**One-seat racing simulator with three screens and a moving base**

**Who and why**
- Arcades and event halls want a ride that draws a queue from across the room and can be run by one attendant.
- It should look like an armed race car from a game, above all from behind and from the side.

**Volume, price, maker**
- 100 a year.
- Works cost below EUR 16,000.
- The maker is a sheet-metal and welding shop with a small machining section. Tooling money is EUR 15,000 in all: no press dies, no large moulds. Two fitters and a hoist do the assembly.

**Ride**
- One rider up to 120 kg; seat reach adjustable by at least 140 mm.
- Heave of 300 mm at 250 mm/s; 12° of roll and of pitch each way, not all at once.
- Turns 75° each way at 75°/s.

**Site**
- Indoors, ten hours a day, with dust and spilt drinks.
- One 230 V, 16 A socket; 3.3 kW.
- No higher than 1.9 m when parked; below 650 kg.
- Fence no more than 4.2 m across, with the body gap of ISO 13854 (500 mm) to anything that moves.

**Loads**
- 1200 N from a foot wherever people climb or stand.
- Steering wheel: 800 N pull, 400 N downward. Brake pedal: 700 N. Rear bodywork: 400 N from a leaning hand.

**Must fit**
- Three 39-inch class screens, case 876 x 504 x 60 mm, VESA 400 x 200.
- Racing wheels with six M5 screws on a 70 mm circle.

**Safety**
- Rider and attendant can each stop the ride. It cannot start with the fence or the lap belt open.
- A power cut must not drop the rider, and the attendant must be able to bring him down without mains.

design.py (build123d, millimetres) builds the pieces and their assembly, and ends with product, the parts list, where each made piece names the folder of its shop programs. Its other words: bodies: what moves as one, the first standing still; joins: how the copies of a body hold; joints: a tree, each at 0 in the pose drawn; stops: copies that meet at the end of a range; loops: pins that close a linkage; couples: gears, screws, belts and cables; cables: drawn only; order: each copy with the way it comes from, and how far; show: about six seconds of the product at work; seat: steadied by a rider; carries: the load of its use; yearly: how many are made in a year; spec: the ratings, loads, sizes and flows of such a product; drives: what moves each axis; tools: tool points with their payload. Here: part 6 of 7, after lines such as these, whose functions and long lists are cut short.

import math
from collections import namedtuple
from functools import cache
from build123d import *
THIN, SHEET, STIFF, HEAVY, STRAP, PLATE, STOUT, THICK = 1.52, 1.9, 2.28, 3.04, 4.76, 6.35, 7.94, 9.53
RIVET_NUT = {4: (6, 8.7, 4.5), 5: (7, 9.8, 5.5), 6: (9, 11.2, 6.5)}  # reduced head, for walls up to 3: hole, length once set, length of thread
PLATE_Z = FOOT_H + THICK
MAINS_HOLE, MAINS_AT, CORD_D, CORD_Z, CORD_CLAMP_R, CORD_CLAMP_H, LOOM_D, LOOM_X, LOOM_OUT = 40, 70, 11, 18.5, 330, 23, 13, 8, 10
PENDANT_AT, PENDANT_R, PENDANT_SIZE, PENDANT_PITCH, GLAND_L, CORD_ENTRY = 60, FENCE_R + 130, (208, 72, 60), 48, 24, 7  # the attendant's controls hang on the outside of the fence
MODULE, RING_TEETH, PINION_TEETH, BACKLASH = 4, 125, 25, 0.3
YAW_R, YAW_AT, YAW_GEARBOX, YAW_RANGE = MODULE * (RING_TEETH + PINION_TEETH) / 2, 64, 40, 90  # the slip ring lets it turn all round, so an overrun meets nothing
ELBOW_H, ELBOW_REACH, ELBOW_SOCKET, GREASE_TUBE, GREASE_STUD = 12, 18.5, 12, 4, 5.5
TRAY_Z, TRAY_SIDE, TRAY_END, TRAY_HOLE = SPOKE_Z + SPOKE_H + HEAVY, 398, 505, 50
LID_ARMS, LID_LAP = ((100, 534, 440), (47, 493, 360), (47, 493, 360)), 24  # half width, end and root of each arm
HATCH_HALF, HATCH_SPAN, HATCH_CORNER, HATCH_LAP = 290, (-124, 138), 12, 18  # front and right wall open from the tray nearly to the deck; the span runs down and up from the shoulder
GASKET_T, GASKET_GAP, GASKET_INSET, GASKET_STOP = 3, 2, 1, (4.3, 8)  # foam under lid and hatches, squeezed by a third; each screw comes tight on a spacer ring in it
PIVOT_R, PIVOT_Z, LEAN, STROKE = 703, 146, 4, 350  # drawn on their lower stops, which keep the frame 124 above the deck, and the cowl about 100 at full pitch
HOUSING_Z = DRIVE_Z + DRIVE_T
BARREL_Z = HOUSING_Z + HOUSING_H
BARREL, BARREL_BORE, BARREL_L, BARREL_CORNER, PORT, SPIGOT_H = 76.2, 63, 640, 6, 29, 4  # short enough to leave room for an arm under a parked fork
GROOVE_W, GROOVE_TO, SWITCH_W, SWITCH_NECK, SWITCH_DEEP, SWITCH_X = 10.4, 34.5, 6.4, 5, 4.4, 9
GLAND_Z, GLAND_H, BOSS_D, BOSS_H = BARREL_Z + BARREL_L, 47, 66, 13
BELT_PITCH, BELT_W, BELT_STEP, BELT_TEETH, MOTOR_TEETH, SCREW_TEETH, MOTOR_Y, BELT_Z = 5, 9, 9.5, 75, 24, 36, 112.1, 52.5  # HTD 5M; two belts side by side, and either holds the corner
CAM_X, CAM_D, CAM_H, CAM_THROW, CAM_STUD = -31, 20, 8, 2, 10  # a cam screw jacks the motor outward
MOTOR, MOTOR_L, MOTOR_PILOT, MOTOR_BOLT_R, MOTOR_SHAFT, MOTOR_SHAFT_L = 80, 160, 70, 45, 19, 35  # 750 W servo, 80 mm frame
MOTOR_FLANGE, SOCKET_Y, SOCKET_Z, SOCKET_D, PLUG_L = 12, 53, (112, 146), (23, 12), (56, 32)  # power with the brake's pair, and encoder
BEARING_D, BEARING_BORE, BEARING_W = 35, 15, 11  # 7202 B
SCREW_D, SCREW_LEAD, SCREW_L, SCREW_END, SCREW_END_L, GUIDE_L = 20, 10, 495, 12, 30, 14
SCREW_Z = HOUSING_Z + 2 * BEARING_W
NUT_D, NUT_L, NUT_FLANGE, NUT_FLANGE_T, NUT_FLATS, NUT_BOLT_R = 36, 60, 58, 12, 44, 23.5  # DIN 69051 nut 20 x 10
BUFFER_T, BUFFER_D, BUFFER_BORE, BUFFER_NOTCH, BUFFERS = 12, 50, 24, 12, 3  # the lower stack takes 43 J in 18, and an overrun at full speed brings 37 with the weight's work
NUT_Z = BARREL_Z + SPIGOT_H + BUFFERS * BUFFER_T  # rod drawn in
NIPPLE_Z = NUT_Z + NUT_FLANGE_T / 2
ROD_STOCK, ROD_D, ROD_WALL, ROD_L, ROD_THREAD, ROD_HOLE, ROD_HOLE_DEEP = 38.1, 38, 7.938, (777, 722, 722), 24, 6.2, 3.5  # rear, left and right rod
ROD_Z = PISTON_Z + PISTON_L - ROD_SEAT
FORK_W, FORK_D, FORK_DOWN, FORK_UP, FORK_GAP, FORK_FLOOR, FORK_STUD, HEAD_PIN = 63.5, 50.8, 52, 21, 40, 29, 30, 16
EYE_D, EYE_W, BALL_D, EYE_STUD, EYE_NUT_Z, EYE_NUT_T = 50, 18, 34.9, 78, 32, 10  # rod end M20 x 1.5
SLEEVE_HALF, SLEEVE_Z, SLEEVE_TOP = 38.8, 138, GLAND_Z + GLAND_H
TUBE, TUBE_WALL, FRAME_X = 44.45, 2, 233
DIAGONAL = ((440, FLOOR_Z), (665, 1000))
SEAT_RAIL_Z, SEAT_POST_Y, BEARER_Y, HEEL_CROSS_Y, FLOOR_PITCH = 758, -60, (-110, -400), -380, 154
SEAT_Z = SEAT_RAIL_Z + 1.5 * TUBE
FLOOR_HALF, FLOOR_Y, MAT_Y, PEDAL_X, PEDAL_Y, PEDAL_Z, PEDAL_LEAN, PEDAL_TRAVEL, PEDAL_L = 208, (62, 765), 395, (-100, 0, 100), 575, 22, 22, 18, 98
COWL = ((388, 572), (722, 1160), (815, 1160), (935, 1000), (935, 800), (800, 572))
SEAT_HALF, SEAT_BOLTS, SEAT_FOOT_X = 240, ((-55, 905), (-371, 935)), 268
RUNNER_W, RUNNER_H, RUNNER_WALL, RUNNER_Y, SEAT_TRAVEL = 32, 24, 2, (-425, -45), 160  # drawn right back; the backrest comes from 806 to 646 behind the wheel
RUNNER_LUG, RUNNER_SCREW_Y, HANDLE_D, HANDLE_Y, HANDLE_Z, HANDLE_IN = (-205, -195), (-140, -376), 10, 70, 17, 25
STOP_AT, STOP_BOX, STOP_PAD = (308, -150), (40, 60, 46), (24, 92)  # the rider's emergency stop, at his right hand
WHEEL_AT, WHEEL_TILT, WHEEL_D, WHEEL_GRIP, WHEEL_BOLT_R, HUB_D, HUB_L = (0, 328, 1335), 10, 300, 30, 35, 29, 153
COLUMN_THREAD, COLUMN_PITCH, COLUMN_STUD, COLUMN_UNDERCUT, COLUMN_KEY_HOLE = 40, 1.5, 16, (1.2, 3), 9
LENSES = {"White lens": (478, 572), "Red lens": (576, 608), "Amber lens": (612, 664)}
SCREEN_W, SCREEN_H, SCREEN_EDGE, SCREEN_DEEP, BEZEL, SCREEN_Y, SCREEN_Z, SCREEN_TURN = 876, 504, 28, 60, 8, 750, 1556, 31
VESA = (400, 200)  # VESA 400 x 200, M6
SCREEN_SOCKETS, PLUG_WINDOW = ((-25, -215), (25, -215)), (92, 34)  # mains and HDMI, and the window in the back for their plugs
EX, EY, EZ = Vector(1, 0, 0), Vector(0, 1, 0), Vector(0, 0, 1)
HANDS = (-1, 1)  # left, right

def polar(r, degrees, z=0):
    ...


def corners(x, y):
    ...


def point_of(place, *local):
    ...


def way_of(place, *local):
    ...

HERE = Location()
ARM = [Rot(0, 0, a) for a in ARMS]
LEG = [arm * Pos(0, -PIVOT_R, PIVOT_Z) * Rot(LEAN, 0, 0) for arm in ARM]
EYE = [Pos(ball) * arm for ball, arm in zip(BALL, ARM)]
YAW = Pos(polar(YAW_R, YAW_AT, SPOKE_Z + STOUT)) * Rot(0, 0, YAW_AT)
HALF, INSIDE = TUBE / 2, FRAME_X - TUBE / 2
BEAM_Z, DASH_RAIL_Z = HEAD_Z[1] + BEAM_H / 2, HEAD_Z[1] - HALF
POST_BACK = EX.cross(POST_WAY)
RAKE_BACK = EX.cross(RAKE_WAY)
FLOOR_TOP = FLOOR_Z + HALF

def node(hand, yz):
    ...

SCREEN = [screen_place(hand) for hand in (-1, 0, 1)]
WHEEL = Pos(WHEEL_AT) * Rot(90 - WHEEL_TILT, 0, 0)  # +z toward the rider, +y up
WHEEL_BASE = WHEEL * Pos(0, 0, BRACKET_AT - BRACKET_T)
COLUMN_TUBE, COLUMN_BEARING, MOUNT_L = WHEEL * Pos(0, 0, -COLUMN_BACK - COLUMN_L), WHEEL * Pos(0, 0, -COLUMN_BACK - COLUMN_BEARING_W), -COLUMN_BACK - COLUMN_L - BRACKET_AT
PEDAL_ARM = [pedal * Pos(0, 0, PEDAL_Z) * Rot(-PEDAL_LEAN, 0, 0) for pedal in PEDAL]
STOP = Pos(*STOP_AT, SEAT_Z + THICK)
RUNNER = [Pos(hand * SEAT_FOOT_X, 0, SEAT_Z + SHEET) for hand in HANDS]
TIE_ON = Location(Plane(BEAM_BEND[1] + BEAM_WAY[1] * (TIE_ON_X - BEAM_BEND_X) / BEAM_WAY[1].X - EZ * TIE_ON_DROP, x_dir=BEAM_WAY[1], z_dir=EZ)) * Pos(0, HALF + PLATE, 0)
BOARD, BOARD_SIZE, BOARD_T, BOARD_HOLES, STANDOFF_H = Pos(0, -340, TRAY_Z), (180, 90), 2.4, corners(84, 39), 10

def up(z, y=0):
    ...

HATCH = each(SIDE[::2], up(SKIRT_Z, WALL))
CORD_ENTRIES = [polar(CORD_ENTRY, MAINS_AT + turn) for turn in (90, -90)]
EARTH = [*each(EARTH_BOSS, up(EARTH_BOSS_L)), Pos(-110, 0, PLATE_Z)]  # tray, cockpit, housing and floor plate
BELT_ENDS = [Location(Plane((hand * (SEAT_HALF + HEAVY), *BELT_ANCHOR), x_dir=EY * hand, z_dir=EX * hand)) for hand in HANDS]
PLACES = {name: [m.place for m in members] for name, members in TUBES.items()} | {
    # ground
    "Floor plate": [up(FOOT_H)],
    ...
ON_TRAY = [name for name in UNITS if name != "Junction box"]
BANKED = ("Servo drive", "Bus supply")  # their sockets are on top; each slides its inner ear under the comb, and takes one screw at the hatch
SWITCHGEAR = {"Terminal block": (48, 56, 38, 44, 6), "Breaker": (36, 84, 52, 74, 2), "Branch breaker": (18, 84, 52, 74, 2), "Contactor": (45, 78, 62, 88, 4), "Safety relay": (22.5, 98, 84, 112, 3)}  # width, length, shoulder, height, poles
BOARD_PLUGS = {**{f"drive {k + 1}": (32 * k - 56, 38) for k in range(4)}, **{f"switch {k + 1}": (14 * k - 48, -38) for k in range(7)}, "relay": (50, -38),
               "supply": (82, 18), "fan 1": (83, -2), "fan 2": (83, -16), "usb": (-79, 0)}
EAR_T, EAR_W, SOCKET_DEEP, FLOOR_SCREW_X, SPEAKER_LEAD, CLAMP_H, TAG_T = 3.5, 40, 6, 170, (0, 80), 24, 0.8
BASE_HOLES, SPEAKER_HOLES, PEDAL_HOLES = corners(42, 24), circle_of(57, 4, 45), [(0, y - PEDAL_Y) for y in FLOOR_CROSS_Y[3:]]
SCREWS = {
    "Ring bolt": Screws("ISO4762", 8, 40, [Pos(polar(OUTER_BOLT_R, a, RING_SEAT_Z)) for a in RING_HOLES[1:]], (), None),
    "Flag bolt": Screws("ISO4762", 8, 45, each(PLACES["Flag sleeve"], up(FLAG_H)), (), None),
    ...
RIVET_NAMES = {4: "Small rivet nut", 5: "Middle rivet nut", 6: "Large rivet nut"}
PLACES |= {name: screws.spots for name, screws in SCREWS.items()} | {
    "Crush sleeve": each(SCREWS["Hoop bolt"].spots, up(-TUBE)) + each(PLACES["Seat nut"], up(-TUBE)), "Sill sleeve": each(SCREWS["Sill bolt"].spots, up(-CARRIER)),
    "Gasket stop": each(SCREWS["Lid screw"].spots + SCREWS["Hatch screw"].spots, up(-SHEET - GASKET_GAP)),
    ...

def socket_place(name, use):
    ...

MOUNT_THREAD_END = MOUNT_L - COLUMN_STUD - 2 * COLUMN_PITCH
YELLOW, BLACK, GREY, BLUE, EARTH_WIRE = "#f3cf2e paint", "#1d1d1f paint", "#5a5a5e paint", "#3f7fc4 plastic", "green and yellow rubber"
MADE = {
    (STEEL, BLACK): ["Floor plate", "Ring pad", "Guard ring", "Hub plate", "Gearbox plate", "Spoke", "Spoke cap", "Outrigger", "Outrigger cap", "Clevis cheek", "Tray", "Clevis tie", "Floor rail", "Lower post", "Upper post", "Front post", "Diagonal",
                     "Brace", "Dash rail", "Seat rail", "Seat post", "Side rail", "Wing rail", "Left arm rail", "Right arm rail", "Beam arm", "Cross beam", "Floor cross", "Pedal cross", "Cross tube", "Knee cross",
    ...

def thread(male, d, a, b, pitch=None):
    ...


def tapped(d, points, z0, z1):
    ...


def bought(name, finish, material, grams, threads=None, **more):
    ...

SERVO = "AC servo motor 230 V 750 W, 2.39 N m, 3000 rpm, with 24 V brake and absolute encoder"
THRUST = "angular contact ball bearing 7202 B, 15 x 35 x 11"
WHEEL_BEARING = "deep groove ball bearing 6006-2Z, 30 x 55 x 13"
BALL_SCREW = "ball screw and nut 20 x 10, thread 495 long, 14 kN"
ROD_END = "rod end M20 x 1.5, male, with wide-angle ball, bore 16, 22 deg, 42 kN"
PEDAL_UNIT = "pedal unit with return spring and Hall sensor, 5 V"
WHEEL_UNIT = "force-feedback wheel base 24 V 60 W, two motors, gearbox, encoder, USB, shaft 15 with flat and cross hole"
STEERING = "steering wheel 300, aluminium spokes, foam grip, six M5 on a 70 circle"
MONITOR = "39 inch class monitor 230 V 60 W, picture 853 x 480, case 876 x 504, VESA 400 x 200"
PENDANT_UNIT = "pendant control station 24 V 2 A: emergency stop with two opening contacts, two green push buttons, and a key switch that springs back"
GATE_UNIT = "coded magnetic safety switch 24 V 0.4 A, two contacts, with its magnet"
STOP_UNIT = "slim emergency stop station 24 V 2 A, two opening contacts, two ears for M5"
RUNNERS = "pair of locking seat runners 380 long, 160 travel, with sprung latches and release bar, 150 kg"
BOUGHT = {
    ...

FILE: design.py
    **{RIVET_NAMES[d]: bought(f"steel rivet nut M{d} with a flush head, for walls to 3 mm, as set", "zinc steel", "zinc steel", grams, [thread(False, d, (0, 0, threaded - length), (0, 0, -length))])
       for (d, (_, length, threaded)), grams in zip(RIVET_NUT.items(), (1.1, 1.6, 3.2))},
    "Earth tag": bought("crimp ring terminal M5, 2.5 mm2, for the earth wire", "brass", "brass", 1.5),
    "Loom clamp": bought("cable clamp for two 13 mm cables and an earth wire", "black plastic", "PP", 15),
    "Lead grommet": bought("rubber grommet for a 12 hole, bore 5", "black rubber", "rubber", 0.8),
    "Servo rotor": bought(SERVO, "bright steel", "steel", 1000),
    "Pendant box": bought(PENDANT_UNIT, "yellow plastic", "PC", 260), "Start button": bought(PENDANT_UNIT, "green plastic", "PA6", 10), "Pendant stop": bought(PENDANT_UNIT, "red plastic", "PA6", 25),
    "Lowering key": bought(PENDANT_UNIT, "nickel", "zinc", 45), "Gate switch": bought(GATE_UNIT, "black plastic", "PBT", 45), "Gate magnet": bought(GATE_UNIT, "black plastic", "PBT", 45),
    "Release unit": bought("brake release supply 24 V 2 A with a sealed 1.2 Ah back-up battery, its charger and fuse", "dark grey plastic", "ABS", 1500),
    **{name: bought(f"self-adhesive closed-cell EPDM foam strip {lap - 2 * GASKET_INSET} x {GASKET_T}, cut to length", "black rubber", "foam", grams) for name, lap, grams in (("Lid gasket", LID_LAP, 28), ("Hatch gasket", HATCH_LAP, 13))},
    "Stop box": bought(STOP_UNIT, "yellow plastic", "PC", 90), "Stop button": bought(STOP_UNIT, "red plastic", "PA6", 25),
    "Servo drive": bought("servo drive 750 W for a 380 V DC bus, motor current 5 A, 15 A peak, with safe torque off, dynamic brake relay, brake output with a passive release input, and RS-485", "dark grey plastic", "aluminium", 1100),
    "Bus supply": bought("DC bus supply 230 V to 380 V 2600 W, power factor corrected, input limited to 11.3 A, with brake chopper", "dark grey plastic", "aluminium", 1800),
    "Game computer": bought("game computer 230 V 300 W, three HDMI outputs", "black paint", "steel", 4800),
    "Power supply": bought("enclosed power supply 230 V to 24 V 8.5 A 200 W, with fuse and current limit", "aluminium", "aluminium", 600),
    "Mains filter": bought("mains filter 250 V 20 A", "nickel", "steel", 450),
    "Braking resistor": bought("braking resistor 50 ohm 200 W with thermal cut-out", "aluminium", "aluminium", 320),
    "Amplifier": bought("audio amplifier 24 V 2 x 15 W", "black paint", "aluminium", 220),
    "Mounting rail": bought("top-hat rail 35 x 7.5, 266 long", "zinc steel", "steel", 85),
    "Terminal block": bought("rail terminal block, six rows on three levels, with earth feet and jumpers, 400 V 24 A", "grey plastic", "PA6", 70),
    "Breaker": bought("residual-current circuit breaker, type B, 230 V C16 A, two poles", "white plastic", "PA6", 220),
    "Branch breaker": bought("miniature circuit breaker 230 V C6 A, one pole and neutral", "white plastic", "PA6", 110),
    "Contactor": bought("contactor 230 V 25 A, four poles and a mirror contact, coil 24 V", "dark grey plastic", "PA6", 350),
    "Safety relay": bought("two-channel safety relay 24 V", "yellow plastic", "PA6", 180),
    "Standoff": bought("hexagon standoff M3 x 10, male and female", "brass", "brass", 2, [thread(True, 3, (0, 0, 0), (0, 0, -5)), *tapped(3, [(0, 0)], STANDOFF_H - 6, STANDOFF_H)]),
    "Fan": bought("axial fan 120 x 38 with solid corners, 24 V 6.7 W, 185 m3/h, with plug", "black plastic", "PBT", 300), "Fan nut": {"bought": "ISO10511 M4"},
    "Foot bush": bought("flanged composite bush 25 x 28 x 21.5, steel lined with bronze and PTFE, 28 kN swinging", "grey steel", "steel", 24),
    "Foot shim": bought("shim ring DIN 988 25 x 35 x 1", "bright steel", "steel", 3.7),
    "Gasket stop": bought("spacer ring 4.3 x 8 x 2", "zinc steel", "steel", 0.6),
    "Pin shim": bought("shim ring DIN 988 25 x 35 x 1", "bright steel", "steel", 3.7),
    "Guide bush": bought("wrapped bush ISO 3547 38 x 42 x 50, steel lined with bronze and PTFE, runs dry to PV 1.8", "grey steel", "steel", 95),
    "Tension cam": bought("eccentric cam screw M8 x 10, head 20, throw 2, hexagon socket 5, with locking patch", "blackened steel", "steel", 23, [thread(True, 8, (0, 0, 0), (0, 0, -CAM_STUD))]),
    "Gauge plug": bought("snap-in blanking plug for a 16 hole in a wall of 12", "black plastic", "polyethylene", 0.8),
    "Ramp plug": bought("snap-in blanking plug for a 12 hole in sheet to 2", "#f3cf2e plastic", "polyethylene", 0.3),
    **{name: bought(what, "zinc steel", "zinc steel", grams, [thread(True, 6, (0, 0, -GREASE_STUD), (0, 0, 0))]) for name, what, grams in (
        ("Funnel nipple", "funnel grease nipple M6, DIN 3405 A", 2), ("Grease nipple", "grease nipple M6, DIN 71412 A, straight", 3.1), ("Grease elbow", "swivelling push-in elbow M6 for 4 mm grease tube, 250 bar", 14))},
    "Column bearing outer": bought(WHEEL_BEARING, "bright steel", "bearing steel", 70), "Column bearing inner": bought(WHEEL_BEARING, "bright steel", "bearing steel", 48),
    "Hub circlip": bought("shaft circlip DIN 471 30 x 1.5", "blackened steel", "spring steel", 3.3, flexible=True),
    "Lug washer": bought("hardened washer DIN 6340 M6, 17 x 3", "blackened steel", "steel", 4.6), "Carrier nut": {"bought": "ISO7040 M8"},
    "Hub pin": bought("slotted spring pin ISO 8752 5 x 28", "blackened steel", "spring steel", 2.6),
    "Foot circlip": bought("shaft circlip DIN 471 25 x 1.2", "blackened steel", "spring steel", 1.9, flexible=True),
    "Head circlip": bought("shaft circlip DIN 471 16 x 1", "blackened steel", "spring steel", 0.8, flexible=True),
    "Guide circlip": bought("shaft circlip DIN 471 12 x 1", "blackened steel", "spring steel", 0.5, flexible=True),
    "Wiper": bought("rod wiper 38 x 48 x 7/10, NBR in a steel case", "black rubber", "rubber NBR", 6),
    "Thrust bearing outer": bought(THRUST, "bright steel", "bearing steel", 28),
    "Thrust bearing inner": bought(THRUST, "bright steel", "bearing steel", 18),
    "Ball screw": bought(BALL_SCREW, "bright steel", "bearing steel", 1200, [thread(True, 15, (0, 0, -2 * BEARING_W - 12), (0, 0, 1 - 2 * BEARING_W), 1)]),
    "Ball nut": bought(BALL_SCREW, "grey steel", "bearing steel", 400, [thread(False, 6, (0, -NUT_FLATS / 2, NIPPLE_Z - NUT_Z), (0, 8 - NUT_FLATS / 2, NIPPLE_Z - NUT_Z))]),
    "Lock nut": bought("self-locking bearing nut M15 x 1, 25 x 8", "blackened steel", "steel", 18, [thread(False, 15, (0, 0, 0), (0, 0, 8), 1)]),
    "Screw pulley": bought("timing pulley HTD 5M, 36 teeth, 19.5 wide for two 9 mm belts, no flanges, bore 12, keyway", "aluminium", "aluminium", 156, [thread(False, 5, (0, SCREW_END / 2, -14), (0, 16.5, -14))]),
    "Motor pulley": bought("timing pulley HTD 5M, 24 teeth, 19.5 wide for two 9 mm belts, bore 19, keyway", "aluminium", "aluminium", 60, [thread(False, 5, (0, MOTOR_SHAFT / 2, -14), (0, 16.5, -14))]),
    "Belt": bought("timing belt HTD 5M, 9 wide, endless, 375 long, 75 teeth, in pairs cut from one sleeve", "black rubber", "rubber", 12, flexible=True),
    "Limit switch": bought("magnetic cylinder switch 24 V for a 6.4 T-slot", "black plastic", "PA6", 2, [thread(False, 3, (0, 0.2, 9), (0, SWITCH_DEEP - 0.2, 9))]),
    "Guide band": bought("guide band PTFE-bronze 10 wide, cut to length", "brown plastic", "PTFE", 9, flexible=True),
    "Piston magnet": {"bought": "MAGNET 6x3"},
    "Rod end eye": bought(ROD_END, "zinc steel", "steel", 245, [thread(True, 20, (0, 0, 30), (0, 0, EYE_STUD), 1.5)]),
    "Rod end ball": bought(ROD_END, "chrome", "bearing steel", 120),
    "Jam nut": {"bought": "ISO4035 M20x1.5"},
    "Seat nut": {"bought": "ISO7040 M8"},
    "Seat": bought("bucket seat, glass-fibre shell, padded and covered, four M8 side inserts", "#262424 leather", "glass fibre", 9500,
                   [thread(False, 8, (hand * SEAT_HALF, y, z - SEAT_Z), (hand * (SEAT_HALF - 18), y, z - SEAT_Z)) for hand in HANDS for y, z in SEAT_BOLTS]),
    "Seat runner": bought(RUNNERS, "black paint", "steel", 340), "Runner handle": bought(RUNNERS, "black paint", "steel", 280),
    "Seat slide": bought(RUNNERS, "black paint", "steel", 700, tapped(8, [(0, y) for y in RUNNER_SCREW_Y], 11, RUNNER_H)),
    "Pedal base": bought(PEDAL_UNIT, "black plastic", "PA6-GF30", 420),
    "Pedal arm": bought(PEDAL_UNIT, "black paint", "steel", 190, [thread(False, 4, (0, -6, PEDAL_L + z), (0, 3, PEDAL_L + z)) for z in (-18, 18)]),
    "Wheel base": bought(WHEEL_UNIT, "grey steel", "steel", 1500, tapped(6, BASE_HOLES, -10, 0)),
    "Wheel shaft": bought(WHEEL_UNIT, "bright steel", "steel", 260),
    "Wheel rim": bought(STEERING, "black rubber", "PU", 520),
    "Wheel spokes": bought(STEERING, "aluminium", "aluminium", 170),
    "Junction box": bought("junction box 230 V 6 A with terminals, USB hub and three HDMI couplers", "black plastic", "ABS", 380),
    "Speaker": bought("loudspeaker 100 mm, 4 ohm 15 W", "black paint", "steel", 380),
    "Screen": bought(MONITOR, "black plastic", "ABS", 3400, [thread(False, 6, (x, SCREEN_DEEP, z), (x, SCREEN_DEEP - 13, z)) for x, z in corners(VESA[0] / 2, VESA[1] / 2)]),
    "Screen panel": bought(MONITOR, "#2c3a46 plastic", "glass", 3100),
}
PIECES = {name: {"folder": "fork" if name.endswith(" fork") else name.lower().replace(" ", "_"), "material": material, "finish": finish} for (material, finish), names in MADE.items() for name in names}
PIECES |= BOUGHT | {name: {"bought": f"{s.standard} M{s.d}x{s.length}", "finish": "zinc steel" if name in ("Housing screw", "Arm end screw", "Hatch screw", "Fan screw", "Earth screw", "Floor earth screw", "Cowl screw", "Exhaust screw", "Pad screw") else "blackened steel"} for name, s in SCREWS.items()}
for rod, length in zip(("Rear rod", "Rod"), ROD_L):
    PIECES[rod]["threads"] = [thread(False, ROD_THREAD, (0, 0, length - FORK_STUD - 3), (0, 0, length), 1.5)]
for fork in ("Rear fork", "Front fork"):
    PIECES[fork]["threads"] = [thread(True, ROD_THREAD, (0, 0, -FORK_DOWN - FORK_STUD), (0, 0, -FORK_DOWN - 4), 1.5)]
PIECES["Column tube"]["threads"] = [thread(True, COLUMN_THREAD, (0, 0, -COLUMN_STUD), (0, 0, -COLUMN_UNDERCUT[1]), COLUMN_PITCH)]

PIECES["Column socket"]["threads"] = [thread(False, COLUMN_THREAD, (0, 0, MOUNT_THREAD_END), (0, 0, MOUNT_L), COLUMN_PITCH)]


def all_of(*names):
    return [f"{name}-{k + 1}" for name in names for k in range(len(PLACES[name]))]


def share(k, of, *names):
    """The copies that belong to the k-th of so many like assemblies."""
    return [copy for name in names for n in [len(PLACES[name]) // of] for copy in all_of(name)[k * n:k * n + n]]


def joined(how, a, *others):
    """The copies of a, each with its own copy of the others; a single copy is joined to all."""
    return [[all_of(a)[k * len(PLACES[a]) // n], all_of(b)[k * len(PLACES[b]) // n], how] for b in others for n in [max(len(PLACES[a]), len(PLACES[b]))] for k in range(n)]


def crossed(how, a, *others):
    return [[one, other, how] for one in ([a] if a[-1].isdigit() else all_of(a)) for other in all_of(*others)]


def rivet_nuts(*names):
    """The copies of the rivet nuts that these screws go into."""
    listed = lambda d: [name for name, screws in SCREWS.items() if screws.grip and screws.d == d for _ in screws.spots]
    return [copy for name in names for d in [SCREWS[name].d] for copy, screw in zip(all_of(RIVET_NAMES[d]), listed(d)) if screw == name]


def spread(how, hosts, copies):
    """The copies, shared out evenly among their hosts."""
    return [[hosts[k * len(hosts) // len(copies)], copy, how] for k, copy in enumerate(copies)]


LEGS = ("rear", "left", "right")
RODS, FORKS = ("Rear rod-1", "Rod-1", "Rod-2"), ("Rear fork-1", "Front fork-1", "Front fork-2")
ON_LEG = ("Leg foot", "Belt case", "Drive plate", "Bearing block", "Foot bush", "Barrel", "Gland", "Guide bush", "Wiper", "Lower buffer", "Upper buffer", "Thrust bearing outer", "Belt", "Limit switch",
          "Sleeve", "Sleeve back", "Sleeve cap", "Tie bolt", "Barrel screw", "Gland screw", "Motor screw", "Nut plate", "Tension cam", "Gauge plug", "Case screw", "Switch screw")
ON_SCREW = ("Ball screw", "Thrust bearing inner", "Lock nut", "Screw guide", "Guide circlip", "Screw pulley", "Screw pulley set screw")
ON_ROD = ("Ball nut", "Funnel nipple", "Piston", "Guide band", "Piston key", "Piston magnet", "Stop tube", "Head pin", "Head circlip", "Rod end ball", "Nut screw", "Rod set screw")
SLEEVE_FIXINGS = (share(0, 2, "Sleeve screw"), share(1, 2, "Sleeve screw"), all_of("Clamp screw")[:4])
PEDALS = ("clutch", "brake", "throttle")
BODIES = {
    "ground": all_of("Floor plate", "Machine foot", "Slewing ring outer", "Ring bolt", "Flag bolt", "Flag sleeve", "Ring pad", "Guard ring", "Mains grommet", "Mains plug", "Cord clamp", "Cord screw",
                     "Slip ring stator", "Slip ring screw", "Floor earth screw", "Pendant box", "Pendant stop", "Start button", "Lowering key", "Gate switch", "Gate magnet") + ["Earth tag-4"],
    "base": ["Servo motor-4", *(f"Earth {part}-{n}" for part in ("boss", "tag", "screw") for n in (1, 3))] + share(3, 4, "Motor plug", "Encoder plug")
            + rivet_nuts("Arm end screw", "Lid screw", "Hatch screw", "Tray screw", "Rail screw")
            + all_of("Slewing ring inner", "Hub plate", "Spoke", "Spoke cap", "Outrigger", "Outrigger cap", "Tray", "Clevis cheek", "Clevis tie", "Home switch", "Home nut", "Gearbox plate", "Gearbox case",
                     "Side panel", "Switch panel", "Hatch", "Arm cheek", "Arm ramp", "Arm end", "Deck rim", "Deck lid", "Step tread", "Step box", *ON_TRAY, "Mounting rail", *SWITCHGEAR,
                     "Motion board", "Standoff", "Fan nut", "Fan", "Fan guard", "Foot pin", "Foot shim", "Pin shim", "Foot circlip", "Hub bolt", "Gearbox screw", "Yaw motor screw", "Plate screw",
                     "Housing screw", "Arm end screw", "Lid screw", "Hatch screw", "Tray screw", "Rail screw", "Fan screw", "Board screw", "Slip ring rotor", "Slip ring nut",
                     "Grease boss", "Grease nipple", "Grease elbow", "Ramp plug", "Deck beam", "Deck cross", "Lid gasket", "Hatch gasket", "Gasket stop", "Wall rib", "Drive comb"),
    "pinion": all_of("Pinion", "Gearbox output", "Pinion set screw", "Pinion washer", "Pinion end screw"),
    "yaw rotor": ["Servo rotor-4", "Gearbox input-1"],
    "wheel": all_of("Wheel shaft", "Wheel hub", "Wheel spokes", "Wheel rim", "Hub set screw", "Hub pin", "Hub circlip", "Column bearing inner", "Wheel screw"),
    "seat": all_of("Seat", "Left seat mount", "Right seat mount", "Seat screw", "Seat slide", "Runner handle", "Runner screw", "Belt buckle", "Belt reel", "Belt bolt", "Belt nut"),
    **{pedal: share(k, 3, "Pedal arm", "Pedal pad", "Pad screw") for k, pedal in enumerate(PEDALS)},
}
for k, leg in enumerate(LEGS):
    BODIES |= {f"{leg} leg": share(k, 3, *ON_LEG) + share(k, 4, "Servo motor", "Motor plug", "Encoder plug") + SLEEVE_FIXINGS[k] + all_of("Loom clamp")[:2] * (k == 2), f"{leg} screw": share(k, 3, *ON_SCREW), f"{leg} rod": share(k, 3, *ON_ROD) + [RODS[k], FORKS[k]],
               f"{leg} rotor": share(k, 3, "Motor pulley", "Motor pulley set screw") + [f"Servo rotor-{k + 1}"]}
BODIES["cockpit"] = [copy for copy in all_of(*PLACES) if not any(copy in body for body in BODIES.values())]

WALLS = ("Switch panel-1", "Side panel-1", "Switch panel-2")
JOINS = [  # welds are MIG on tube and plate, TIG on sheet; each weldment is powder coated whole, the cockpit in two masked passes
    *joined("weld", "Floor plate", "Ring pad", "Guard ring"), *joined("weld", "Hub plate", "Spoke", "Outrigger"), *joined("weld", "Tray", "Spoke", "Outrigger"),
    *joined("weld", "Outrigger", "Outrigger cap"), *joined("weld", "Spoke", "Clevis cheek", "Spoke cap", "Clevis tie"), *joined("weld", "Clevis cheek", "Spoke cap", "Clevis tie"),
    *joined("weld", "Deck rim", "Side panel", "Switch panel", "Arm ramp", "Arm cheek"), *joined("weld", "Arm ramp", "Arm cheek"),
    *[[WALLS[wall], f"Arm cheek-{k + 1}", "weld"] for k, wall in enumerate((1, 2, 0, 1, 2, 0))],
    ["Side panel-1", "Step box-1", "weld"], ["Side panel-1", "Step tread-1", "weld"], ["Step box-1", "Step tread-1", "weld"],
    *joined("weld", "Deck rim", "Deck beam", "Deck cross"), *joined("weld", "Deck cross", "Deck beam"), *joined("weld", "Side panel", "Wall rib"), *joined("weld", "Tray", "Drive comb"),
    *joined("glue", "Deck rim", "Lid gasket"), *joined("glue", "Switch panel", "Hatch gasket"),
    *joined("snap", "Mounting rail", *SWITCHGEAR),
    *joined("press", "Leg foot", "Foot bush"), *joined("press", "Gland", "Guide bush", "Wiper"), *joined("glue", "Gland", "Upper buffer"),
    *[[*pair, "glue"] for k in range(3) for stack in [share(k, 3, "Bearing block", "Lower buffer")] for pair in zip(stack, stack[1:])],
    *joined("snap", "Drive plate", "Gauge plug"), *joined("snap", "Arm ramp", "Ramp plug"), *joined("weld", "Tray", "Grease boss"), *joined("weld", "Side rail", "Rail sleeve"),
    *joined("glue", "Piston", "Piston magnet"), *spread("glue", RODS, all_of("Stop tube")), *joined("press", "Wheel hub", "Hub pin", "Column bearing inner"),
    # glue on a thread is thread lock; the other screws of legs and turntable get it too
    *joined("glue", "Head block", "Rod end eye"), *spread("glue", RODS, FORKS), *joined("glue", "Piston", "Rod set screw", "Nut screw"), *joined("glue", "Pinion", "Pinion set screw"),
    *joined("glue", "Screw pulley", "Screw pulley set screw"), *joined("glue", "Motor pulley", "Motor pulley set screw"), *joined("glue", "Wheel hub", "Hub set screw"),
    *joined("glue", "Gearbox output", "Pinion end screw"), *joined("glue", "Column socket", "Column tube"),
    *[join for name, screws in SCREWS.items() if screws.grip for join in spread("crimp", all_of(screws.into), rivet_nuts(name))],
    *spread("weld", ("Tray-1", "Cross beam-1", "Switch panel-2"), all_of("Earth boss")), *spread("press", all_of("Top bar") * 2 + all_of("Dash rail"), all_of("Frame plug")),
    *joined("press", "Side rail", "Rail plug"), *spread("press", all_of("Screen sill") * 2 + all_of("Screen arm", "Screen drop"), all_of("Carrier plug")),
    *joined("weld", "Sleeve", "Sleeve back", "Sleeve cap"),
    *joined("weld", "Floor rail", "Lower post", "Front post", "Diagonal", "Seat post"), *joined("weld", "Lower post", "Upper post", "Seat rail", "Knee cross"), *joined("weld", "Seat rail", "Seat post"),
    *joined("weld", "Dash rail", "Front post", "Diagonal", "Brace", "Cross beam"), *joined("weld", "Diagonal", "Brace"), *joined("weld", "Front post", "Post cap"),
    *(join for tube in ("Floor cross", "Pedal cross", "Cross tube-1", "Cross tube-5") for join in crossed("weld", tube, "Floor rail")), *crossed("weld", "Cross tube-2", "Front post"), *crossed("weld", "Cross tube-3", "Front post"),
    *crossed("weld", "Cross tube-4", "Lower post"), *crossed("weld", "Seat bearer", "Seat rail", "Side rail"),
    *joined("weld", "Upper post", "Top bar", "Gun arm", "Gun stay", "Gun web"), *joined("weld", "Back strut", "Top bar", "Knee cross"), *joined("weld", "Cross beam", "Beam arm", "Wheel bracket"),
    ["Beam arm-2", "Loom bracket-1", "weld"], ["Side rail-2", "Stop pad-1", "weld"],
    *[[f"Head block-{k + 1}", tube, "weld"] for k, tube in enumerate(("Knee cross-1", *all_of("Beam arm")))],
    *joined("weld", "Wing rail", "Side rail", "Wing", "Wing rib"), *joined("weld", "Wing", "Wing end", "Wing rib"), *joined("glue", "Wing", "Wing trim"),
    *[[f"{hand} {a}-1", f"{b}-{k + 1}", "weld"] for k, hand in enumerate(("Left", "Right")) for a, b in (("arm rail", "Side rail"), ("arm rail", "Wing rail"), ("cradle", "Gun arm"), ("cradle", "Gun stay"),
                                                                                                       ("hoop foot", "Hoop pad"), ("screen stay", "Screen drop"), ("screen stay", "Stay lug"))],
    *[[f"{hand} {a}-1", f"{b}-1", "weld"] for hand in ("Left", "Right") for a, b in (("hoop side", f"{hand} hoop foot"), ("hoop side", "Hoop top"), ("cowl side", "Cowl nose"), ("cowl side", f"{hand} scoop"))],
    *[[f"Spacer-{k + 1}", tube, "weld"] for k, tube in enumerate(("Cross beam-1", "Cross beam-1", *all_of("Beam arm"), *(f"{name}-{n}" for n in (1, 2) for name in ("Floor rail", "Front post", "Diagonal"))))],
    *[[f"Crush sleeve-{k + 1}", tube, "weld"] for k, tube in enumerate(("Top bar-1", "Top bar-1", *all_of("Seat bearer") * 2))], *joined("weld", "Screen sill", "Sill sleeve"),
    ["Footwell wall-1", "Cross tube-2", "weld"], ["Footwell wall-1", "Cross tube-3", "weld"], *joined("weld", "Bumper top", "Bumper face", "Side rail"),
    *joined("weld", "Exhaust pipe", "Exhaust plate", "Exhaust band"), *joined("weld", "Pod top", "Pod bottom"), *joined("glue", "Pod top", "Pod cap"),
    *joined("weld", "Nose top", "Nose bottom", "Pod carrier"), *joined("weld", "Pod carrier", "Fairing"),
    *joined("weld", "Gun drum", "Drum cap", "Breech", "Gun can", "Gun saddle"), *joined("weld", "Gun can", "Can cap"), *joined("glue", "Breech", "Gun barrel"),
    *[[copy, share(k, 2, "Gun barrel")[n], "glue"] for k in (0, 1) for copy in share(k, 2, "Gun ring") for n in (0, 3)],
    *joined("weld", "Screen upright", "Screen sill", "Screen spine"), *joined("weld", "Screen spine", "Screen arm", "Middle screen back"), *joined("weld", "Screen arm", "Side screen back", "Screen drop"),
    *joined("glue", "Dashboard", "Dial", *LENSES), *joined("glue", "Floor pan", "Foot mat"), ["Left cowl side-1", "Vent grille-1", "glue"], ["Right cowl side-1", "Vent grille-2", "glue"],
]


def xyz(v):
    return [round(c, 4) for c in v]


def put(what, way=None, travel=80, **more):
    """One step; what: a copy, a list of copies, or a piece's name for all its copies."""
    names = what if isinstance(what, list) else all_of(what) if what in PLACES else [what]
    return [{"put": names, **({"from": xyz(Vector(way).normalized()), "travel": travel} if way is not None else {}), **more}]


def place_of(copy):
    name, _, k = copy.rpartition("-")
    return PLACES[name][int(k) - 1]


def fit(what, local=(0, 0, 1), travel=None):
    """Steps that bring each copy in along one of its own axes; copies that come the same way share a step."""
    ways = {}
    for copy in what if isinstance(what, list) else all_of(what):
        name = copy.rpartition("-")[0]
        ways.setdefault((name, tuple(xyz(way_of(place_of(copy), *local)))), []).append(copy)
    return [step for (name, way), same in ways.items() for step in put(same, way, travel or (SCREWS[name].length + 6 if name in SCREWS else 60))]


def set_nuts(*names, share_of=(0, 1)):
    nuts, (k, of) = rivet_nuts(*names), share_of
    return fit(nuts[k * len(nuts) // of:(k + 1) * len(nuts) // of], travel=14)


def group(name, *steps):
    return [{"group": name, "steps": [step for some in steps for step in some]}]


def leg_steps(k):
    leg, n, mine = LEGS[k], k + 1, lambda *names: share(k, 3, *names)
    top, back = way_of(LEG[k], 0, 0, 1), way_of(LEG[k], 0, 1, 0)
    return [
        *group(f"{leg} spindle", put(mine("Ball screw", "Ball nut")), fit(mine("Funnel nipple"), travel=10), put(mine("Screw guide"), top, 30), put(mine("Guide circlip"), top, 10), put(mine("Piston"), top, 520), fit(mine("Nut screw")),
               put(mine("Guide band"), in_place="wound"), fit(mine("Piston key", "Piston magnet"), travel=15), put(RODS[k], top, 440), fit(mine("Rod set screw")), put(mine("Stop tube"), top, ROD_L[k])),
        *group(f"{leg} motor", put([f"Servo motor-{n}", f"Servo rotor-{n}"]), put(mine("Motor pulley"), -top, 40), fit(mine("Motor pulley set screw"))),
        *group(f"{leg} foot", put(mine("Leg foot")), fit(mine("Foot bush"), travel=25)),
        *group(f"{leg} gland", put(mine("Gland")), put(mine("Guide bush"), -top, 55), put(mine("Wiper"), top, 15), put(mine("Upper buffer"), -top, 10)),
        *group(f"{leg} sleeve", put(mine("Sleeve")), put(mine("Sleeve back"), back, 20), put(mine("Sleeve cap"), top, 20)),
        *group(f"{leg} cylinder", put(mine("Bearing block")), *(put([mine("Thrust bearing outer")[j], mine("Thrust bearing inner")[j]], -top, 30) for j in (1, 0)),
               *(put(copy, top, 20) for copy in mine("Lower buffer")), put(mine("Barrel"), top, 25), fit(mine("Barrel screw")), put(mine("Limit switch"), top, 720), fit(mine("Switch screw")),
               put(f"@{leg} spindle", top, 860), put(mine("Lock nut"), -top, 50), put(mine("Drive plate"), -top, 50),
               put(mine("Screw pulley"), -top, 40), fit(mine("Screw pulley set screw")), put(f"@{leg} motor", top, 60), put(mine("Belt"), in_place="wound"), put(mine("Nut plate"), -top, 30),
               fit(mine("Tension cam"), travel=15), fit(mine("Motor screw")), fit(mine("Gauge plug"), travel=10), put(mine("Belt case"), -top, 45), fit(mine("Case screw")), put(f"@{leg} foot", -top, 20), fit(mine("Tie bolt")),
               put(f"@{leg} gland", top, 345), fit(mine("Gland screw")), put(f"@{leg} sleeve", top, 920), put(all_of("Loom clamp")[:2], back, 20) * (k == 2), fit(SLEEVE_FIXINGS[k]),
               put(FORKS[k], top, 40)),
    ]


def side_frame_steps(k):
    out, mine = EX * HANDS[k], lambda name: share(k, 2, name)
    return group(f"side frame {k + 1}", put(mine("Floor rail")), *(put(mine(name), out, 60) for name in ("Lower post", "Upper post", "Front post", "Post cap", "Seat post", "Seat rail", "Diagonal", "Dash rail", "Brace")),
                 put(all_of("Spacer")[4 + 3 * k:7 + 3 * k], out, 20))


def trim_steps(k):
    out, mine = EX * HANDS[k], lambda *names: share(k, 2, *names)
    return [
        *group(f"gun {k + 1}", put(mine("Gun drum")), put(mine("Drum cap"), -EY, 20), put(mine("Breech"), EY, 20), put(mine("Gun can"), out, 20), put(mine("Can cap"), out, 60), put(mine("Gun saddle"), -out, 30),
               put(mine("Gun barrel"), EY, 30), *(put([copy], EY, 260) for copy in mine("Gun ring"))),
        *group(f"pod {k + 1}", put(mine("Pod top")), put(mine("Pod bottom"), -EZ, 30), put(mine("Pod cap"), -EY, 30)),
        *group(f"pod mount {k + 1}", put(mine("Pod carrier")), put(mine("Fairing"), EZ, 20), put(mine("Nose top"), -EZ, 20), put(mine("Nose bottom"), -EZ, 20)),
        *put(f"@pod mount {k + 1}", out, 120), *fit(mine("Carrier screw")[:2], travel=140), *fit(mine("Carrier screw")[2:]), *put(mine("Carrier nut"), -EZ, 20),
        *put(f"@pod {k + 1}", out, 170), *fit(mine("Pod screw")), *put(f"@gun {k + 1}", EZ, 140), *fit(mine("Gun screw")),
    ]


SIDEWAYS = lambda what, travel=60: [step for k, hand in enumerate(HANDS) for step in put(share(k, 2, what), EX * hand, travel)]
COLUMN = way_of(WHEEL, 0, 0, 1)
# Service: the right hatch gives the switchgear, and the front one the drives, which slide out through it; the lid slides out under the parked cockpit and gives the board, the computer and the six hub bolts.
# With no power, or a dead drive, the brakes hold the cockpit where it stands. The pendant's key then opens them from the battery; the drives' relays short the motors, and it sinks to the lower stops at about 12 mm/s.
# Monthly, each belt is looked at and plucked through the drive plate, from the leg's opening, the lower one past the upper. It is set from above: four motor screws, two of them through the ramp's plugs, and the cam between barrel and motor.
# Every six months the ball nuts are greased, parked and with the arm ends off; and behind the right hatch, while the base is turned, the slewing ring by its nipple, and its teeth through the tray's slot, where its bolts are tried too.
# Two belts lie between brake and screw. At peak force one alone would be at about a quarter of its strength; both are changed yearly. For that the cockpit is lowered and propped,
# the housing lifts 110 on blocks with its arm ends and hatches off, and that one leg is unpinned.
ORDER = [
    *group("stand", put("Floor plate"), put("Ring pad", EZ, 20), put("Guard ring", EZ, 70), put("Machine foot", -EZ, 15), put("Mains grommet", EZ, 20),
           put("Cord clamp", -EZ, 20), fit("Cord screw"), put(all_of("Slip ring stator", "Slip ring rotor"), EZ, 20), fit("Slip ring screw"), put("Earth tag-4", EZ, 20), fit("Floor earth screw")),
    *put("@stand"), *put("Mains plug", EZ), *put(all_of("Pendant box", "Pendant stop", "Start button", "Lowering key"), EZ), *put(all_of("Gate switch", "Gate magnet"), EZ),
    *put(all_of("Slewing ring outer", "Slewing ring inner"), EZ, 140), *fit("Ring bolt"), *put("Flag sleeve", EZ, 20), *fit("Flag bolt"),
    *fit(["Grease elbow-1"], travel=10),
    *group("yaw drive", put(all_of("Gearbox case", "Gearbox output", "Gearbox input")), put("Gearbox plate", -EZ, 65), fit("Gearbox screw"), put("Pinion", -EZ, 55),
           put("Pinion washer", -EZ, 10), fit("Pinion end screw"), fit("Pinion set screw")),
    *group("turning frame", put("Hub plate"), *(put([copy], EZ, 60) for copy in all_of("Spoke", "Outrigger")), fit("Outrigger cap", (0, 0, -1), 20), put("Clevis tie", -EZ, 20), put("Clevis cheek", EZ, 90), put("Spoke cap", EZ, 60),
           put("Tray", EZ, 30), put("Earth boss-1", EZ, 20), put("Grease boss", EZ, 20), put("Drive comb", EZ, 20), set_nuts("Tray screw", "Rail screw"), fit(["Grease elbow-2", "Grease nipple-1"], travel=10)),
    *put("@turning frame", EZ, 120), *fit("Hub bolt"), *put("Slip ring nut", EZ, 20), *put("Home switch", EZ, 70), *put("Home nut", EZ, 70),
    *put("@yaw drive", EZ, 120), *fit("Plate screw"), *put(["Servo motor-4", "Servo rotor-4"], EZ, 45), *fit("Yaw motor screw"),
    *group("switchgear", put("Mounting rail"), put(all_of(*SWITCHGEAR), EZ, 20)),
    *(step for name in ON_TRAY for step in (put(name, path=[[0, 16, 0], [0, 0, 180]]) if name in BANKED else put(name, EZ, 180))), *fit("Tray screw"), *put("@switchgear", EZ, 120), *fit("Rail screw"),
    *put("Earth tag-1", EZ, 20), *fit(["Earth screw-1"]), *put("Standoff", EZ, 12), *put("Motion board", EZ, 30), *fit("Board screw"),
    *(step for k in range(3) for step in (*leg_steps(k), *put(f"@{LEGS[k]} cylinder", way_of(LEG[k], 0, 0, 1), 120), *put(share(k, 3, "Foot shim"), way_of(ARM[k], 0, -1, 0), 80),
                                         *fit(share(k, 3, "Foot pin"), (0, 0, -1), 200), *(step for shim in share(k, 3, "Pin shim") for step in fit([shim], travel=12)), *fit(share(k, 3, "Foot circlip"), travel=10))),
    *group("housing", put("Deck rim"), put("Deck beam", -EZ, 20), put("Deck cross", -EZ, 45), put("Arm cheek", -EZ, 20), fit("Arm ramp", travel=20), *(fit([wall], (0, 1, 0), 40) for wall in WALLS),
           fit("Step box", (0, 1, 0), 20), put("Step tread", EZ, 20), fit("Wall rib", travel=20), fit(["Earth boss-3"], travel=20), set_nuts("Lid screw", "Hatch screw"), fit(["Earth tag-3"], travel=20), fit(["Earth screw-3"]),
           put("Lid gasket", EZ, 10), fit("Hatch gasket", (0, 1, 0), 20), fit("Gasket stop", travel=10), fit("Ramp plug", travel=10)),
    *(step for k in (0, 1) for step in group(f"hatch {k + 1}", put(share(k, 2, "Hatch")), *(fit(share(k, 2, name)) for name in ("Fan", "Fan guard", "Fan screw", "Fan nut")))),
    *(step for k in range(3) for step in group(f"{LEGS[k]} arm end", put(share(k, 3, "Arm end")), set_nuts("Arm end screw", share_of=(k, 3)))),
    *fit(all_of("Motor plug", "Encoder plug"), travel=12),
    *put("@housing", EZ, 1200), *fit("Housing screw"), *(step for leg, arm in zip(LEGS, ARM) for step in put(f"@{leg} arm end", way_of(arm, 0, -1, 0), 40)), *fit("Arm end screw"),
    *put("Deck lid", EZ, 20), *fit("Lid screw"), *(step for k, hatch in enumerate(HATCH) for step in put(f"@hatch {k + 1}", way_of(hatch, 0, 1, 0), 90)), *fit("Hatch screw"),
    *side_frame_steps(0), *side_frame_steps(1),
    *group("front beam", put("Cross beam"), put("Beam arm", EZ), put(all_of("Head block")[1:], EZ), put(all_of("Spacer")[:4], EZ, 20), put("Wheel bracket", EY, 30), put("Loom bracket", EY, 20), put("Earth boss-2", EY, 20)),
    *group("wing", put("Wing"), SIDEWAYS("Wing end", 20)),
    *group("bumper", put("Bumper top"), put("Bumper face", -EY, 20)),
    *group("exhaust", put("Exhaust plate"), put("Exhaust pipe", -EY, 20), put("Exhaust band", -EY, 90)),
    *group("hoop", put("Hoop top"), *(put(f"{hand} hoop {part}", (way, 0, -1), 40) for part in ("side", "foot") for hand, way in (("Left", -0.5), ("Right", 0.5))), put("Hoop pad", -EZ, 20)),
    *group("cowl", put("Cowl nose"), *(put(f"{hand} {part}", EX * way, 40) for part in ("cowl side", "scoop") for hand, way in (("Left", -1), ("Right", 1))), SIDEWAYS("Vent grille", 10)),
    *group("dash", put("Dashboard"), fit("Dial", travel=10), *(put(name, -EY, 15) for name in LENSES)),
    *group("column", put(all_of("Column bearing outer", "Column bearing inner")), put("Bearing retainer", COLUMN, 10), put("Wheel hub", COLUMN, HUB_L), put("Hub circlip", -COLUMN, 10),
           put("Column tube", -COLUMN, HUB_L), fit("Retainer screw")),
    *group("seat", put("Seat"), put("Left seat mount", -EX, 20), put("Right seat mount", EX, 20), fit("Seat screw"),
           fit(all_of("Belt buckle", "Belt reel"), travel=20), fit("Belt bolt"), fit("Belt nut", travel=16)),
    *(step for k in range(3) for step in group(PEDALS[k] + " pedal", put(share(k, 3, "Pedal base", "Pedal arm")), fit(share(k, 3, "Pedal pad"), travel=10), fit(share(k, 3, "Pad screw")))),
    *group("screen carrier", put("Screen spine"), put("Screen arm", EZ), put("Screen upright", -EZ, 20), put("Screen sill", -EZ, 20), put("Sill sleeve", -EZ, 45), put("Screen drop", -EZ, 20), fit("Middle screen back", (0, -1, 0), 20),
           fit("Side screen back", (0, -1, 0), 20), put("Left screen stay", -EZ), put("Right screen stay", -EZ), put("Stay lug", -EZ), fit("Carrier plug", travel=16)),
    *group("cockpit", put("@side frame 1"), put("Floor cross", EX, 20), put("Pedal cross", EX, 20), put("Cross tube", EX, 20), put("Knee cross", EX, 20), put("@side frame 2", EX, 40), put("Head block-1", -EY, 20), put("Back strut", EZ, 20),
           put("Top bar", EZ, 20), put("Seat bearer", EZ, 30), put("Crush sleeve", EZ, 50), SIDEWAYS("Side rail", 20), put("Rail sleeve", EZ, 45), put("@front beam", EZ, 100), put("Footwell wall", -EY, 30), put("Wing rail", EZ, 20),
           put("Left arm rail", (0, 1, 1), 40), put("Right arm rail", (0, 1, 1), 40), put("Stop pad", EZ, 20), put("@wing", EZ, 110), put("Wing rib", -EZ, 20), put("@bumper", -EY, 80), SIDEWAYS("Gun stay", 20), SIDEWAYS("Gun arm", 20), put("Gun web", POST_BACK, 40),
           put("Left cradle", -EX, 20), put("Right cradle", EX, 20), fit(all_of("Frame plug", "Rail plug"), travel=16),
           *(set_nuts(name) for name in ("Floor screw", "Pedal screw", "Back panel screw", "Shelf screw", "Exhaust screw", "Box screw", "Lug screw")),
           put("Floor pan", EZ, 2), fit("Floor screw"), put("Foot mat", EZ, 20), *(put(f"@{pedal} pedal", EZ, 60) for pedal in PEDALS), fit("Pedal screw"), fit("Speaker"), fit("Speaker screw"), fit("Speaker nut", travel=10),
           put("Lead grommet", -EY, 60), put("Wing trim", -EY, 20),
           put("Back panel", -RAKE_BACK, 60), fit("Back panel screw"), put("Shelf", -EY, 70), fit("Shelf screw"), put("@exhaust", POST_BACK, 40), fit("Exhaust screw"),
           put("@hoop", EZ, 20), fit("Hoop bolt"), trim_steps(0), trim_steps(1), put("@cowl", (0, *(b - a for a, b in zip(*COWL[:2]))), 700), fit("Cowl screw"),
           put("Earth tag-2", EY, 20), fit(["Earth screw-2"]), fit(["Loom clamp-3"], (0, 1, 0), 20), fit(all_of("Clamp screw")[4:]), put(all_of("Stop box", "Stop button"), EZ, 20), fit("Stop screw"),
           put("Junction box", EY, 20), put("Box screw", path=[[0, 22, 0], [0, 0, 150]]), put(all_of("Wheel base", "Wheel shaft"), -COLUMN, 70), fit("Wheel base screw"), put("Column socket", COLUMN, 75), fit("Column screw"),
           put("@dash", path=[xyz(way_of(WHEEL, 0, 10, 36.5)), [0, 0, 200]]), fit("Dash screw"), put("@column", COLUMN, 70), fit("Hub pin", travel=42), fit("Hub set screw", travel=20),
           put(all_of("Wheel spokes", "Wheel rim"), COLUMN, 20), fit("Wheel screw"),
           put("Plinth", EZ, 40), put(all_of("Seat runner", "Seat slide", "Runner handle"), EZ, 40), fit("Seat bolt", travel=90), put("Seat nut", -EZ, 20), put("@seat", EZ, 60), fit("Runner screw"),
           *(group(f"rod end {k + 1}", put(share(k, 3, "Rod end eye", "Rod end ball")), put(share(k, 3, "Jam nut"), EZ, 60)) + put(f"@rod end {k + 1}", -EZ, 50) for k in range(3))),
    *put("@cockpit", EZ, 200), *fit("Head pin", (0, 0, -1), 80), *fit("Head circlip", travel=10),
    *put("Sill shim", EZ, 10), *put("@screen carrier", EY, 200), *fit("Sill bolt"), *put("Lug washer", -EZ, 10), *fit("Lug screw"),
    *(step for k in (1, 0, 2) for step in put(share(k, 3, "Screen", "Screen panel"), way_of(SCREEN[k], 0, -1, 0), 70)), *fit("Screen screw"),
]


def hinge(name, on, moves, place, axis=(0, 0, 1), **more):
    return {"name": name, "type": "hinge", "on": on, "moves": moves, "at": xyz(place.position), "axis": xyz(way_of(place, *axis)), **more}


MOTOR_TORQUE, MOTOR_RPM, OVERLOAD = 2.39, 3000, 3
BELT_RATIO, YAW_RATIO = SCREW_TEETH / MOTOR_TEETH, YAW_GEARBOX * RING_TEETH / PINION_TEETH
LEG_FORCE = round(0.85 * MOTOR_TORQUE * BELT_RATIO * 2000 * math.pi / SCREW_LEAD, -2)
YAW_TORQUE = round(0.88 * MOTOR_TORQUE * YAW_RATIO, -1)
JOINTS = [hinge("yaw", "ground", "base", HERE, range=[-YAW_RANGE, YAW_RANGE]), hinge("pinion", "base", "pinion", YAW), hinge("yaw rotor", "base", "yaw rotor", YAW)]
COUPLES = [{"follows": "pinion", "drive": "yaw", "ratio": RING_TEETH / PINION_TEETH, "between": ["Pinion-1", "Slewing ring outer-1"]},
           {"follows": "yaw rotor", "drive": "pinion", "ratio": YAW_GEARBOX, "between": ["Gearbox input-1", "Gearbox output-1"], "unit": True}]
DRIVES = [{"joint": "yaw", "by": ["Servo motor-4", "Servo rotor-4"], "rated": YAW_TORQUE, "peak": 2.5 * YAW_TORQUE, "speed": 6 * MOTOR_RPM / YAW_RATIO, "brake": True},
          {"joint": "steer", "by": ["Wheel base-1", "Wheel shaft-1"], "rated": 2.2, "peak": 3, "speed": 1200}]
STOPS = []
# Feet and heads are passive, and the three lifts decide their angles: each leg leans 0 to 4.5 degrees outward, and a rod end tilts by 20 of its 22 degrees.
for k, leg in enumerate(LEGS):
    n, travel = k + 1, [0, STROKE]
    JOINTS += [hinge(f"{leg} foot", "base", f"{leg} leg", LEG[k], (1, 0, 0)), hinge(f"{leg} lift", f"{leg} leg", f"{leg} rod", LEG[k] * up(ROD_Z), range=travel) | {"type": "slide"},
               hinge(f"{leg} screw", f"{leg} leg", f"{leg} screw", LEG[k] * up(SCREW_Z)), hinge(f"{leg} rotor", f"{leg} leg", f"{leg} rotor", LEG[k] * up(HOUSING_Z, MOTOR_Y))]
    COUPLES += [{"follows": f"{leg} screw", "drive": f"{leg} lift", "ratio": -360 / SCREW_LEAD, "between": [f"Ball screw-{n}", f"Ball nut-{n}"], "unit": True},
                {"follows": f"{leg} rotor", "drive": f"{leg} screw", "between": [f"Motor pulley-{n}", f"Screw pulley-{n}"], "belt": f"Belt-{2 * n}"}]
    DRIVES += [{"joint": f"{leg} lift", "by": [f"Servo motor-{n}", f"Servo rotor-{n}"], "rated": LEG_FORCE, "peak": OVERLOAD * LEG_FORCE, "speed": round(MOTOR_RPM / 60 / BELT_RATIO * SCREW_LEAD), "brake": True}]
    STOPS += [{"joint": f"{leg} lift", "at": travel[0], "between": [f"Ball nut-{n}", f"Lower buffer-{BUFFERS * n}"]}, {"joint": f"{leg} lift", "at": travel[1], "between": [f"Stop tube-{n}", f"Upper buffer-{n}"]}]
JOINTS += [hinge("rear head", "rear rod", "cockpit", EYE[0], (1, 0, 0)) | {"type": "ball"}, hinge("steer", "cockpit", "wheel", WHEEL_BASE, range=[-450, 450])]
JOINTS += [hinge("seat", "cockpit", "seat", RUNNER[0] * up(RUNNER_H / 2, RUNNER_LUG[0]), (0, 1, 0), range=[0, SEAT_TRAVEL], holds_by=["Seat runner-1", "Seat slide-1"]) | {"type": "slide"}]
STOPS += [{"joint": "seat", "at": at, "between": ["Seat slide-1", "Seat runner-1"]} for at in (0, SEAT_TRAVEL)]
for k, pedal in enumerate(PEDALS):
    JOINTS += [hinge(pedal, "cockpit", pedal, PEDAL_ARM[k], (-1, 0, 0), range=[0, PEDAL_TRAVEL], holds_by=share(k, 3, "Pedal base", "Pedal arm"))]
    STOPS += [{"joint": pedal, "at": at, "between": share(k, 3, "Pedal arm", "Pedal base")} for at in (0, PEDAL_TRAVEL)]


def lead(d, *way, finish="black rubber"):
    """A cable along straight runs, bent at 3.5 diameters. A body's name says what carries the points after it."""
    points, body = [], None
    for item in way:
        body = item if isinstance(item, str) else body
        points += [] if isinstance(item, str) else [(body, Vector(item))]
    runs = [(b - a).normalized() for (_, a), (_, b) in zip(points, points[1:])]
    through = [(*points[0], runs[0])]
    for (body, corner), u, v in zip(points[1:], runs, runs[1:]):
        back = 3.5 * d * math.tan(math.radians(u.get_angle(v) / 2))
        through += [(body, corner - u * back, u), (body, corner + v * back, v)] if back > 1 else [(body, corner, v)]
    return {"d": d, "finish": finish, "through": [[body, xyz(p), xyz(u)] for body, p, u in (*through, (*points[-1], runs[-1]))]}


BOX = PLACES["Junction box"][0]


def outlet(place, at, out, reach):
    """Where a cable ends, and the point that it runs straight out to."""
    return [point_of(place, *at), point_of(place, *(Vector(at) + out * reach))]


def socket(name, use, reach=40, k=0):
    return outlet(PLACES[name][k] * socket_place(name, use), (0, 0, -SOCKET_DEEP), EZ, reach)


def inward(points, y):
    """From a socket on top of the drives, back over them."""
    return [*points, Vector(points[-1].X, y, points[-1].Z)]


def risen(points, z):
    return [*points, Vector(points[-1].X, points[-1].Y, TRAY_Z + z)]


def pole(name, n, side, z, k=0):
    width, length, shoulder, _, poles = SWITCHGEAR[name]
    return risen([point_of(PLACES[name][k], (n + 0.5) * width / poles - width / 2, side * 0.375 * length, shoulder)], z)


def header(use, z):
    return risen([point_of(BOARD, *BOARD_PLUGS[use], STANDOFF_H + BOARD_T)], z)


def link(d, a, b, *between, body="base", **more):
    return lead(d, body, *a, *between, *b[::-1], **more)


def motor_leads(k):
    """Power with the brake's pair, and encoder."""
    body, drive = (*(f"{leg} leg" for leg in LEGS), "base")[k], (1, 0, 3, 2)[k]
    for use, d, finish, plug, length, reach in zip(("motor", "encoder"), (11, 6), ("orange rubber", "grey rubber"), ("Motor plug", "Encoder plug"), PLUG_L, (54, 68)):
        end = outlet(PLACES[plug][k], (0, 0, length), EZ, 52)
        past = {0: [(-60 - d, -60, end[1].Z)], 1: [], 2: [(d, 60, end[1].Z - 20), (215, 40, end[1].Z - 20)], 3: []}[k]
        yield lead(d, "base", *socket("Servo drive", use, reach, drive), *past, body, *end[::-1], finish=finish)


def switch_lead(n):
    """Down the barrel's slot, and past the motor to the board."""
    k, hand = n // 2, HANDS[n % 2]
    slot_y, z = BARREL / 2 - SWITCH_DEEP / 2, 130 + 6 * n
    on_leg = [(hand * SWITCH_X, slot_y, SLEEVE_Z - 2), *((hand * x, y, BARREL_Z + 8) for x, y in ((SWITCH_X, 45), (52, 45), (52, 160)))]
    past = [point_of(ARM[k], hand * 15 + 45 * (k == 1), -430, TRAY_Z + z), *([(HANDS[k - 1] * 90, -40 + 12 * n, TRAY_Z + z)] if k else [])]
    return lead(4, f"{LEGS[k]} leg", point_of(PLACES["Limit switch"][n], 0, SWITCH_DEEP / 2, -14), *(point_of(LEG[k], *p) for p in on_leg), "base", *past, *header(f"switch {n + 1}", z)[::-1], finish="grey rubber")


def loom(start, hand):
    """Up the back of the right leg, in a hanging loop to the clamp under the front beam, and along that to the junction box. hand is 0 for the earth wire between the two looms."""
    x, back, z, extra = hand * LOOM_X, BARREL / 2 + THIN + LOOM_OUT, BEAM_Z + hand * 12, 9 * (not hand)
    arch, rise = point_of(LEG[2], x, back + 105 - extra, GLAND_Z + 19 - extra), point_of(TIE_ON, x, LOOM_OUT + extra, 0)
    end = outlet(BOX, (-75, hand * 12, 24), -EX, 70) if hand else outlet(EARTH[1], (16, 0, 2.5), EX, 40)
    return lead(LOOM_D if hand else 4, "base", *start, point_of(ARM[2], x + 48, -430, 396 + extra), point_of(ARM[2], x, -560, 402 + extra),
                "right leg", *(point_of(LEG[2], x, back + extra, h) for h in (252 + extra / 2, GLAND_Z + 19 - extra)), arch, (arch.X, arch.Y, 690), (rise.X, rise.Y, 690),
                "cockpit", rise, (rise.X, rise.Y, z), *end[::-1], finish="black rubber" if hand else EARTH_WIRE)


def floor_lead(k, start):
    """The mains cord, or the pendant's: through its clamp under the floor plate, and up into the slip ring."""
    angle, entry = (MAINS_AT, PENDANT_AT)[k], CORD_ENTRIES[k]
    return lead(CORD_D, "ground", start, polar(260, angle, CORD_Z), polar(150, angle, CORD_D / 2), entry + EZ * CORD_D / 2, entry + EZ * (PLATE_Z + 14))


def stop_lead():
    """From the rider's stop down to the right floor rail, along that and up the diagonal, tied on every 150."""
    start, x = outlet(STOP, (0, STOP_BOX[1] / 2, 24), EY, 110), FRAME_X + HALF - 3
    foot, way = node(1, DIAGONAL[0]), (node(1, DIAGONAL[1]) - node(1, DIAGONAL[0])).normalized()
    beside = lambda z: (x, foot.Y + way.Y * (z - foot.Z) / way.Z - (HALF + 3) / way.Z, z)
    high = DASH_RAIL_Z - HALF - 24
    return link(5, start, socket("Junction box", "stop", BOX.position.Z - 24 - high), (x + 12, start[1].Y, FLOOR_TOP + 3), (x, 80, FLOOR_TOP + 3), beside(FLOOR_TOP + 3), beside(high), (INSIDE - 40, beside(high)[1], high), body="cockpit")


def buckle_lead():
    """In a loop behind the seat, which gives its travel, and under the seat's bearers to the rider's stop."""
    start, end, x, low = outlet(BELT_ENDS[0], (20, 70, 12), EX, 150), outlet(STOP, (-10, STOP_BOX[1] / 2, 24), EY, 70), FRAME_X + HALF + 26, SEAT_Z - TUBE - 20
    return lead(4, "seat", *start, "cockpit", (-60, start[1].Y - 40, SEAT_Z + 40), (120, start[1].Y - 20, SEAT_Z + 20), (INSIDE - 20, BEARER_Y[1] - 42, SEAT_Z - HALF), (x, BEARER_Y[1] - 42, SEAT_Z - HALF),
                (x, BEARER_Y[1] - 42, low), (x, end[1].Y, low), *end[::-1])

def screen_lead(k, j):
    """j: mains or video. It runs under the dashboard, and behind the screens."""
    start, (x, z) = socket("Junction box", f"{('mains', 'video')[j]} {k + 1}", 36), SCREEN_SOCKETS[j]
    end = outlet(SCREEN[k], (x, SCREEN_EDGE - 8, z), EY, 32 if k == 1 else 85 + 20 * j)
    top = Vector(end[1].X if k == 1 else start[1].X, SCREEN_Y + (52 if k == 1 else 40), SCREEN_Z + z - 21 + 28 * j)
    behind = [top, point_of(SCREEN[1], (k - 1) * 452, 44, top.Z - SCREEN_Z)] if k != 1 else []
    return link(6, start, end, (top.X, 690, start[1].Z), (top.X, top.Y, 1225), *behind, body="cockpit")
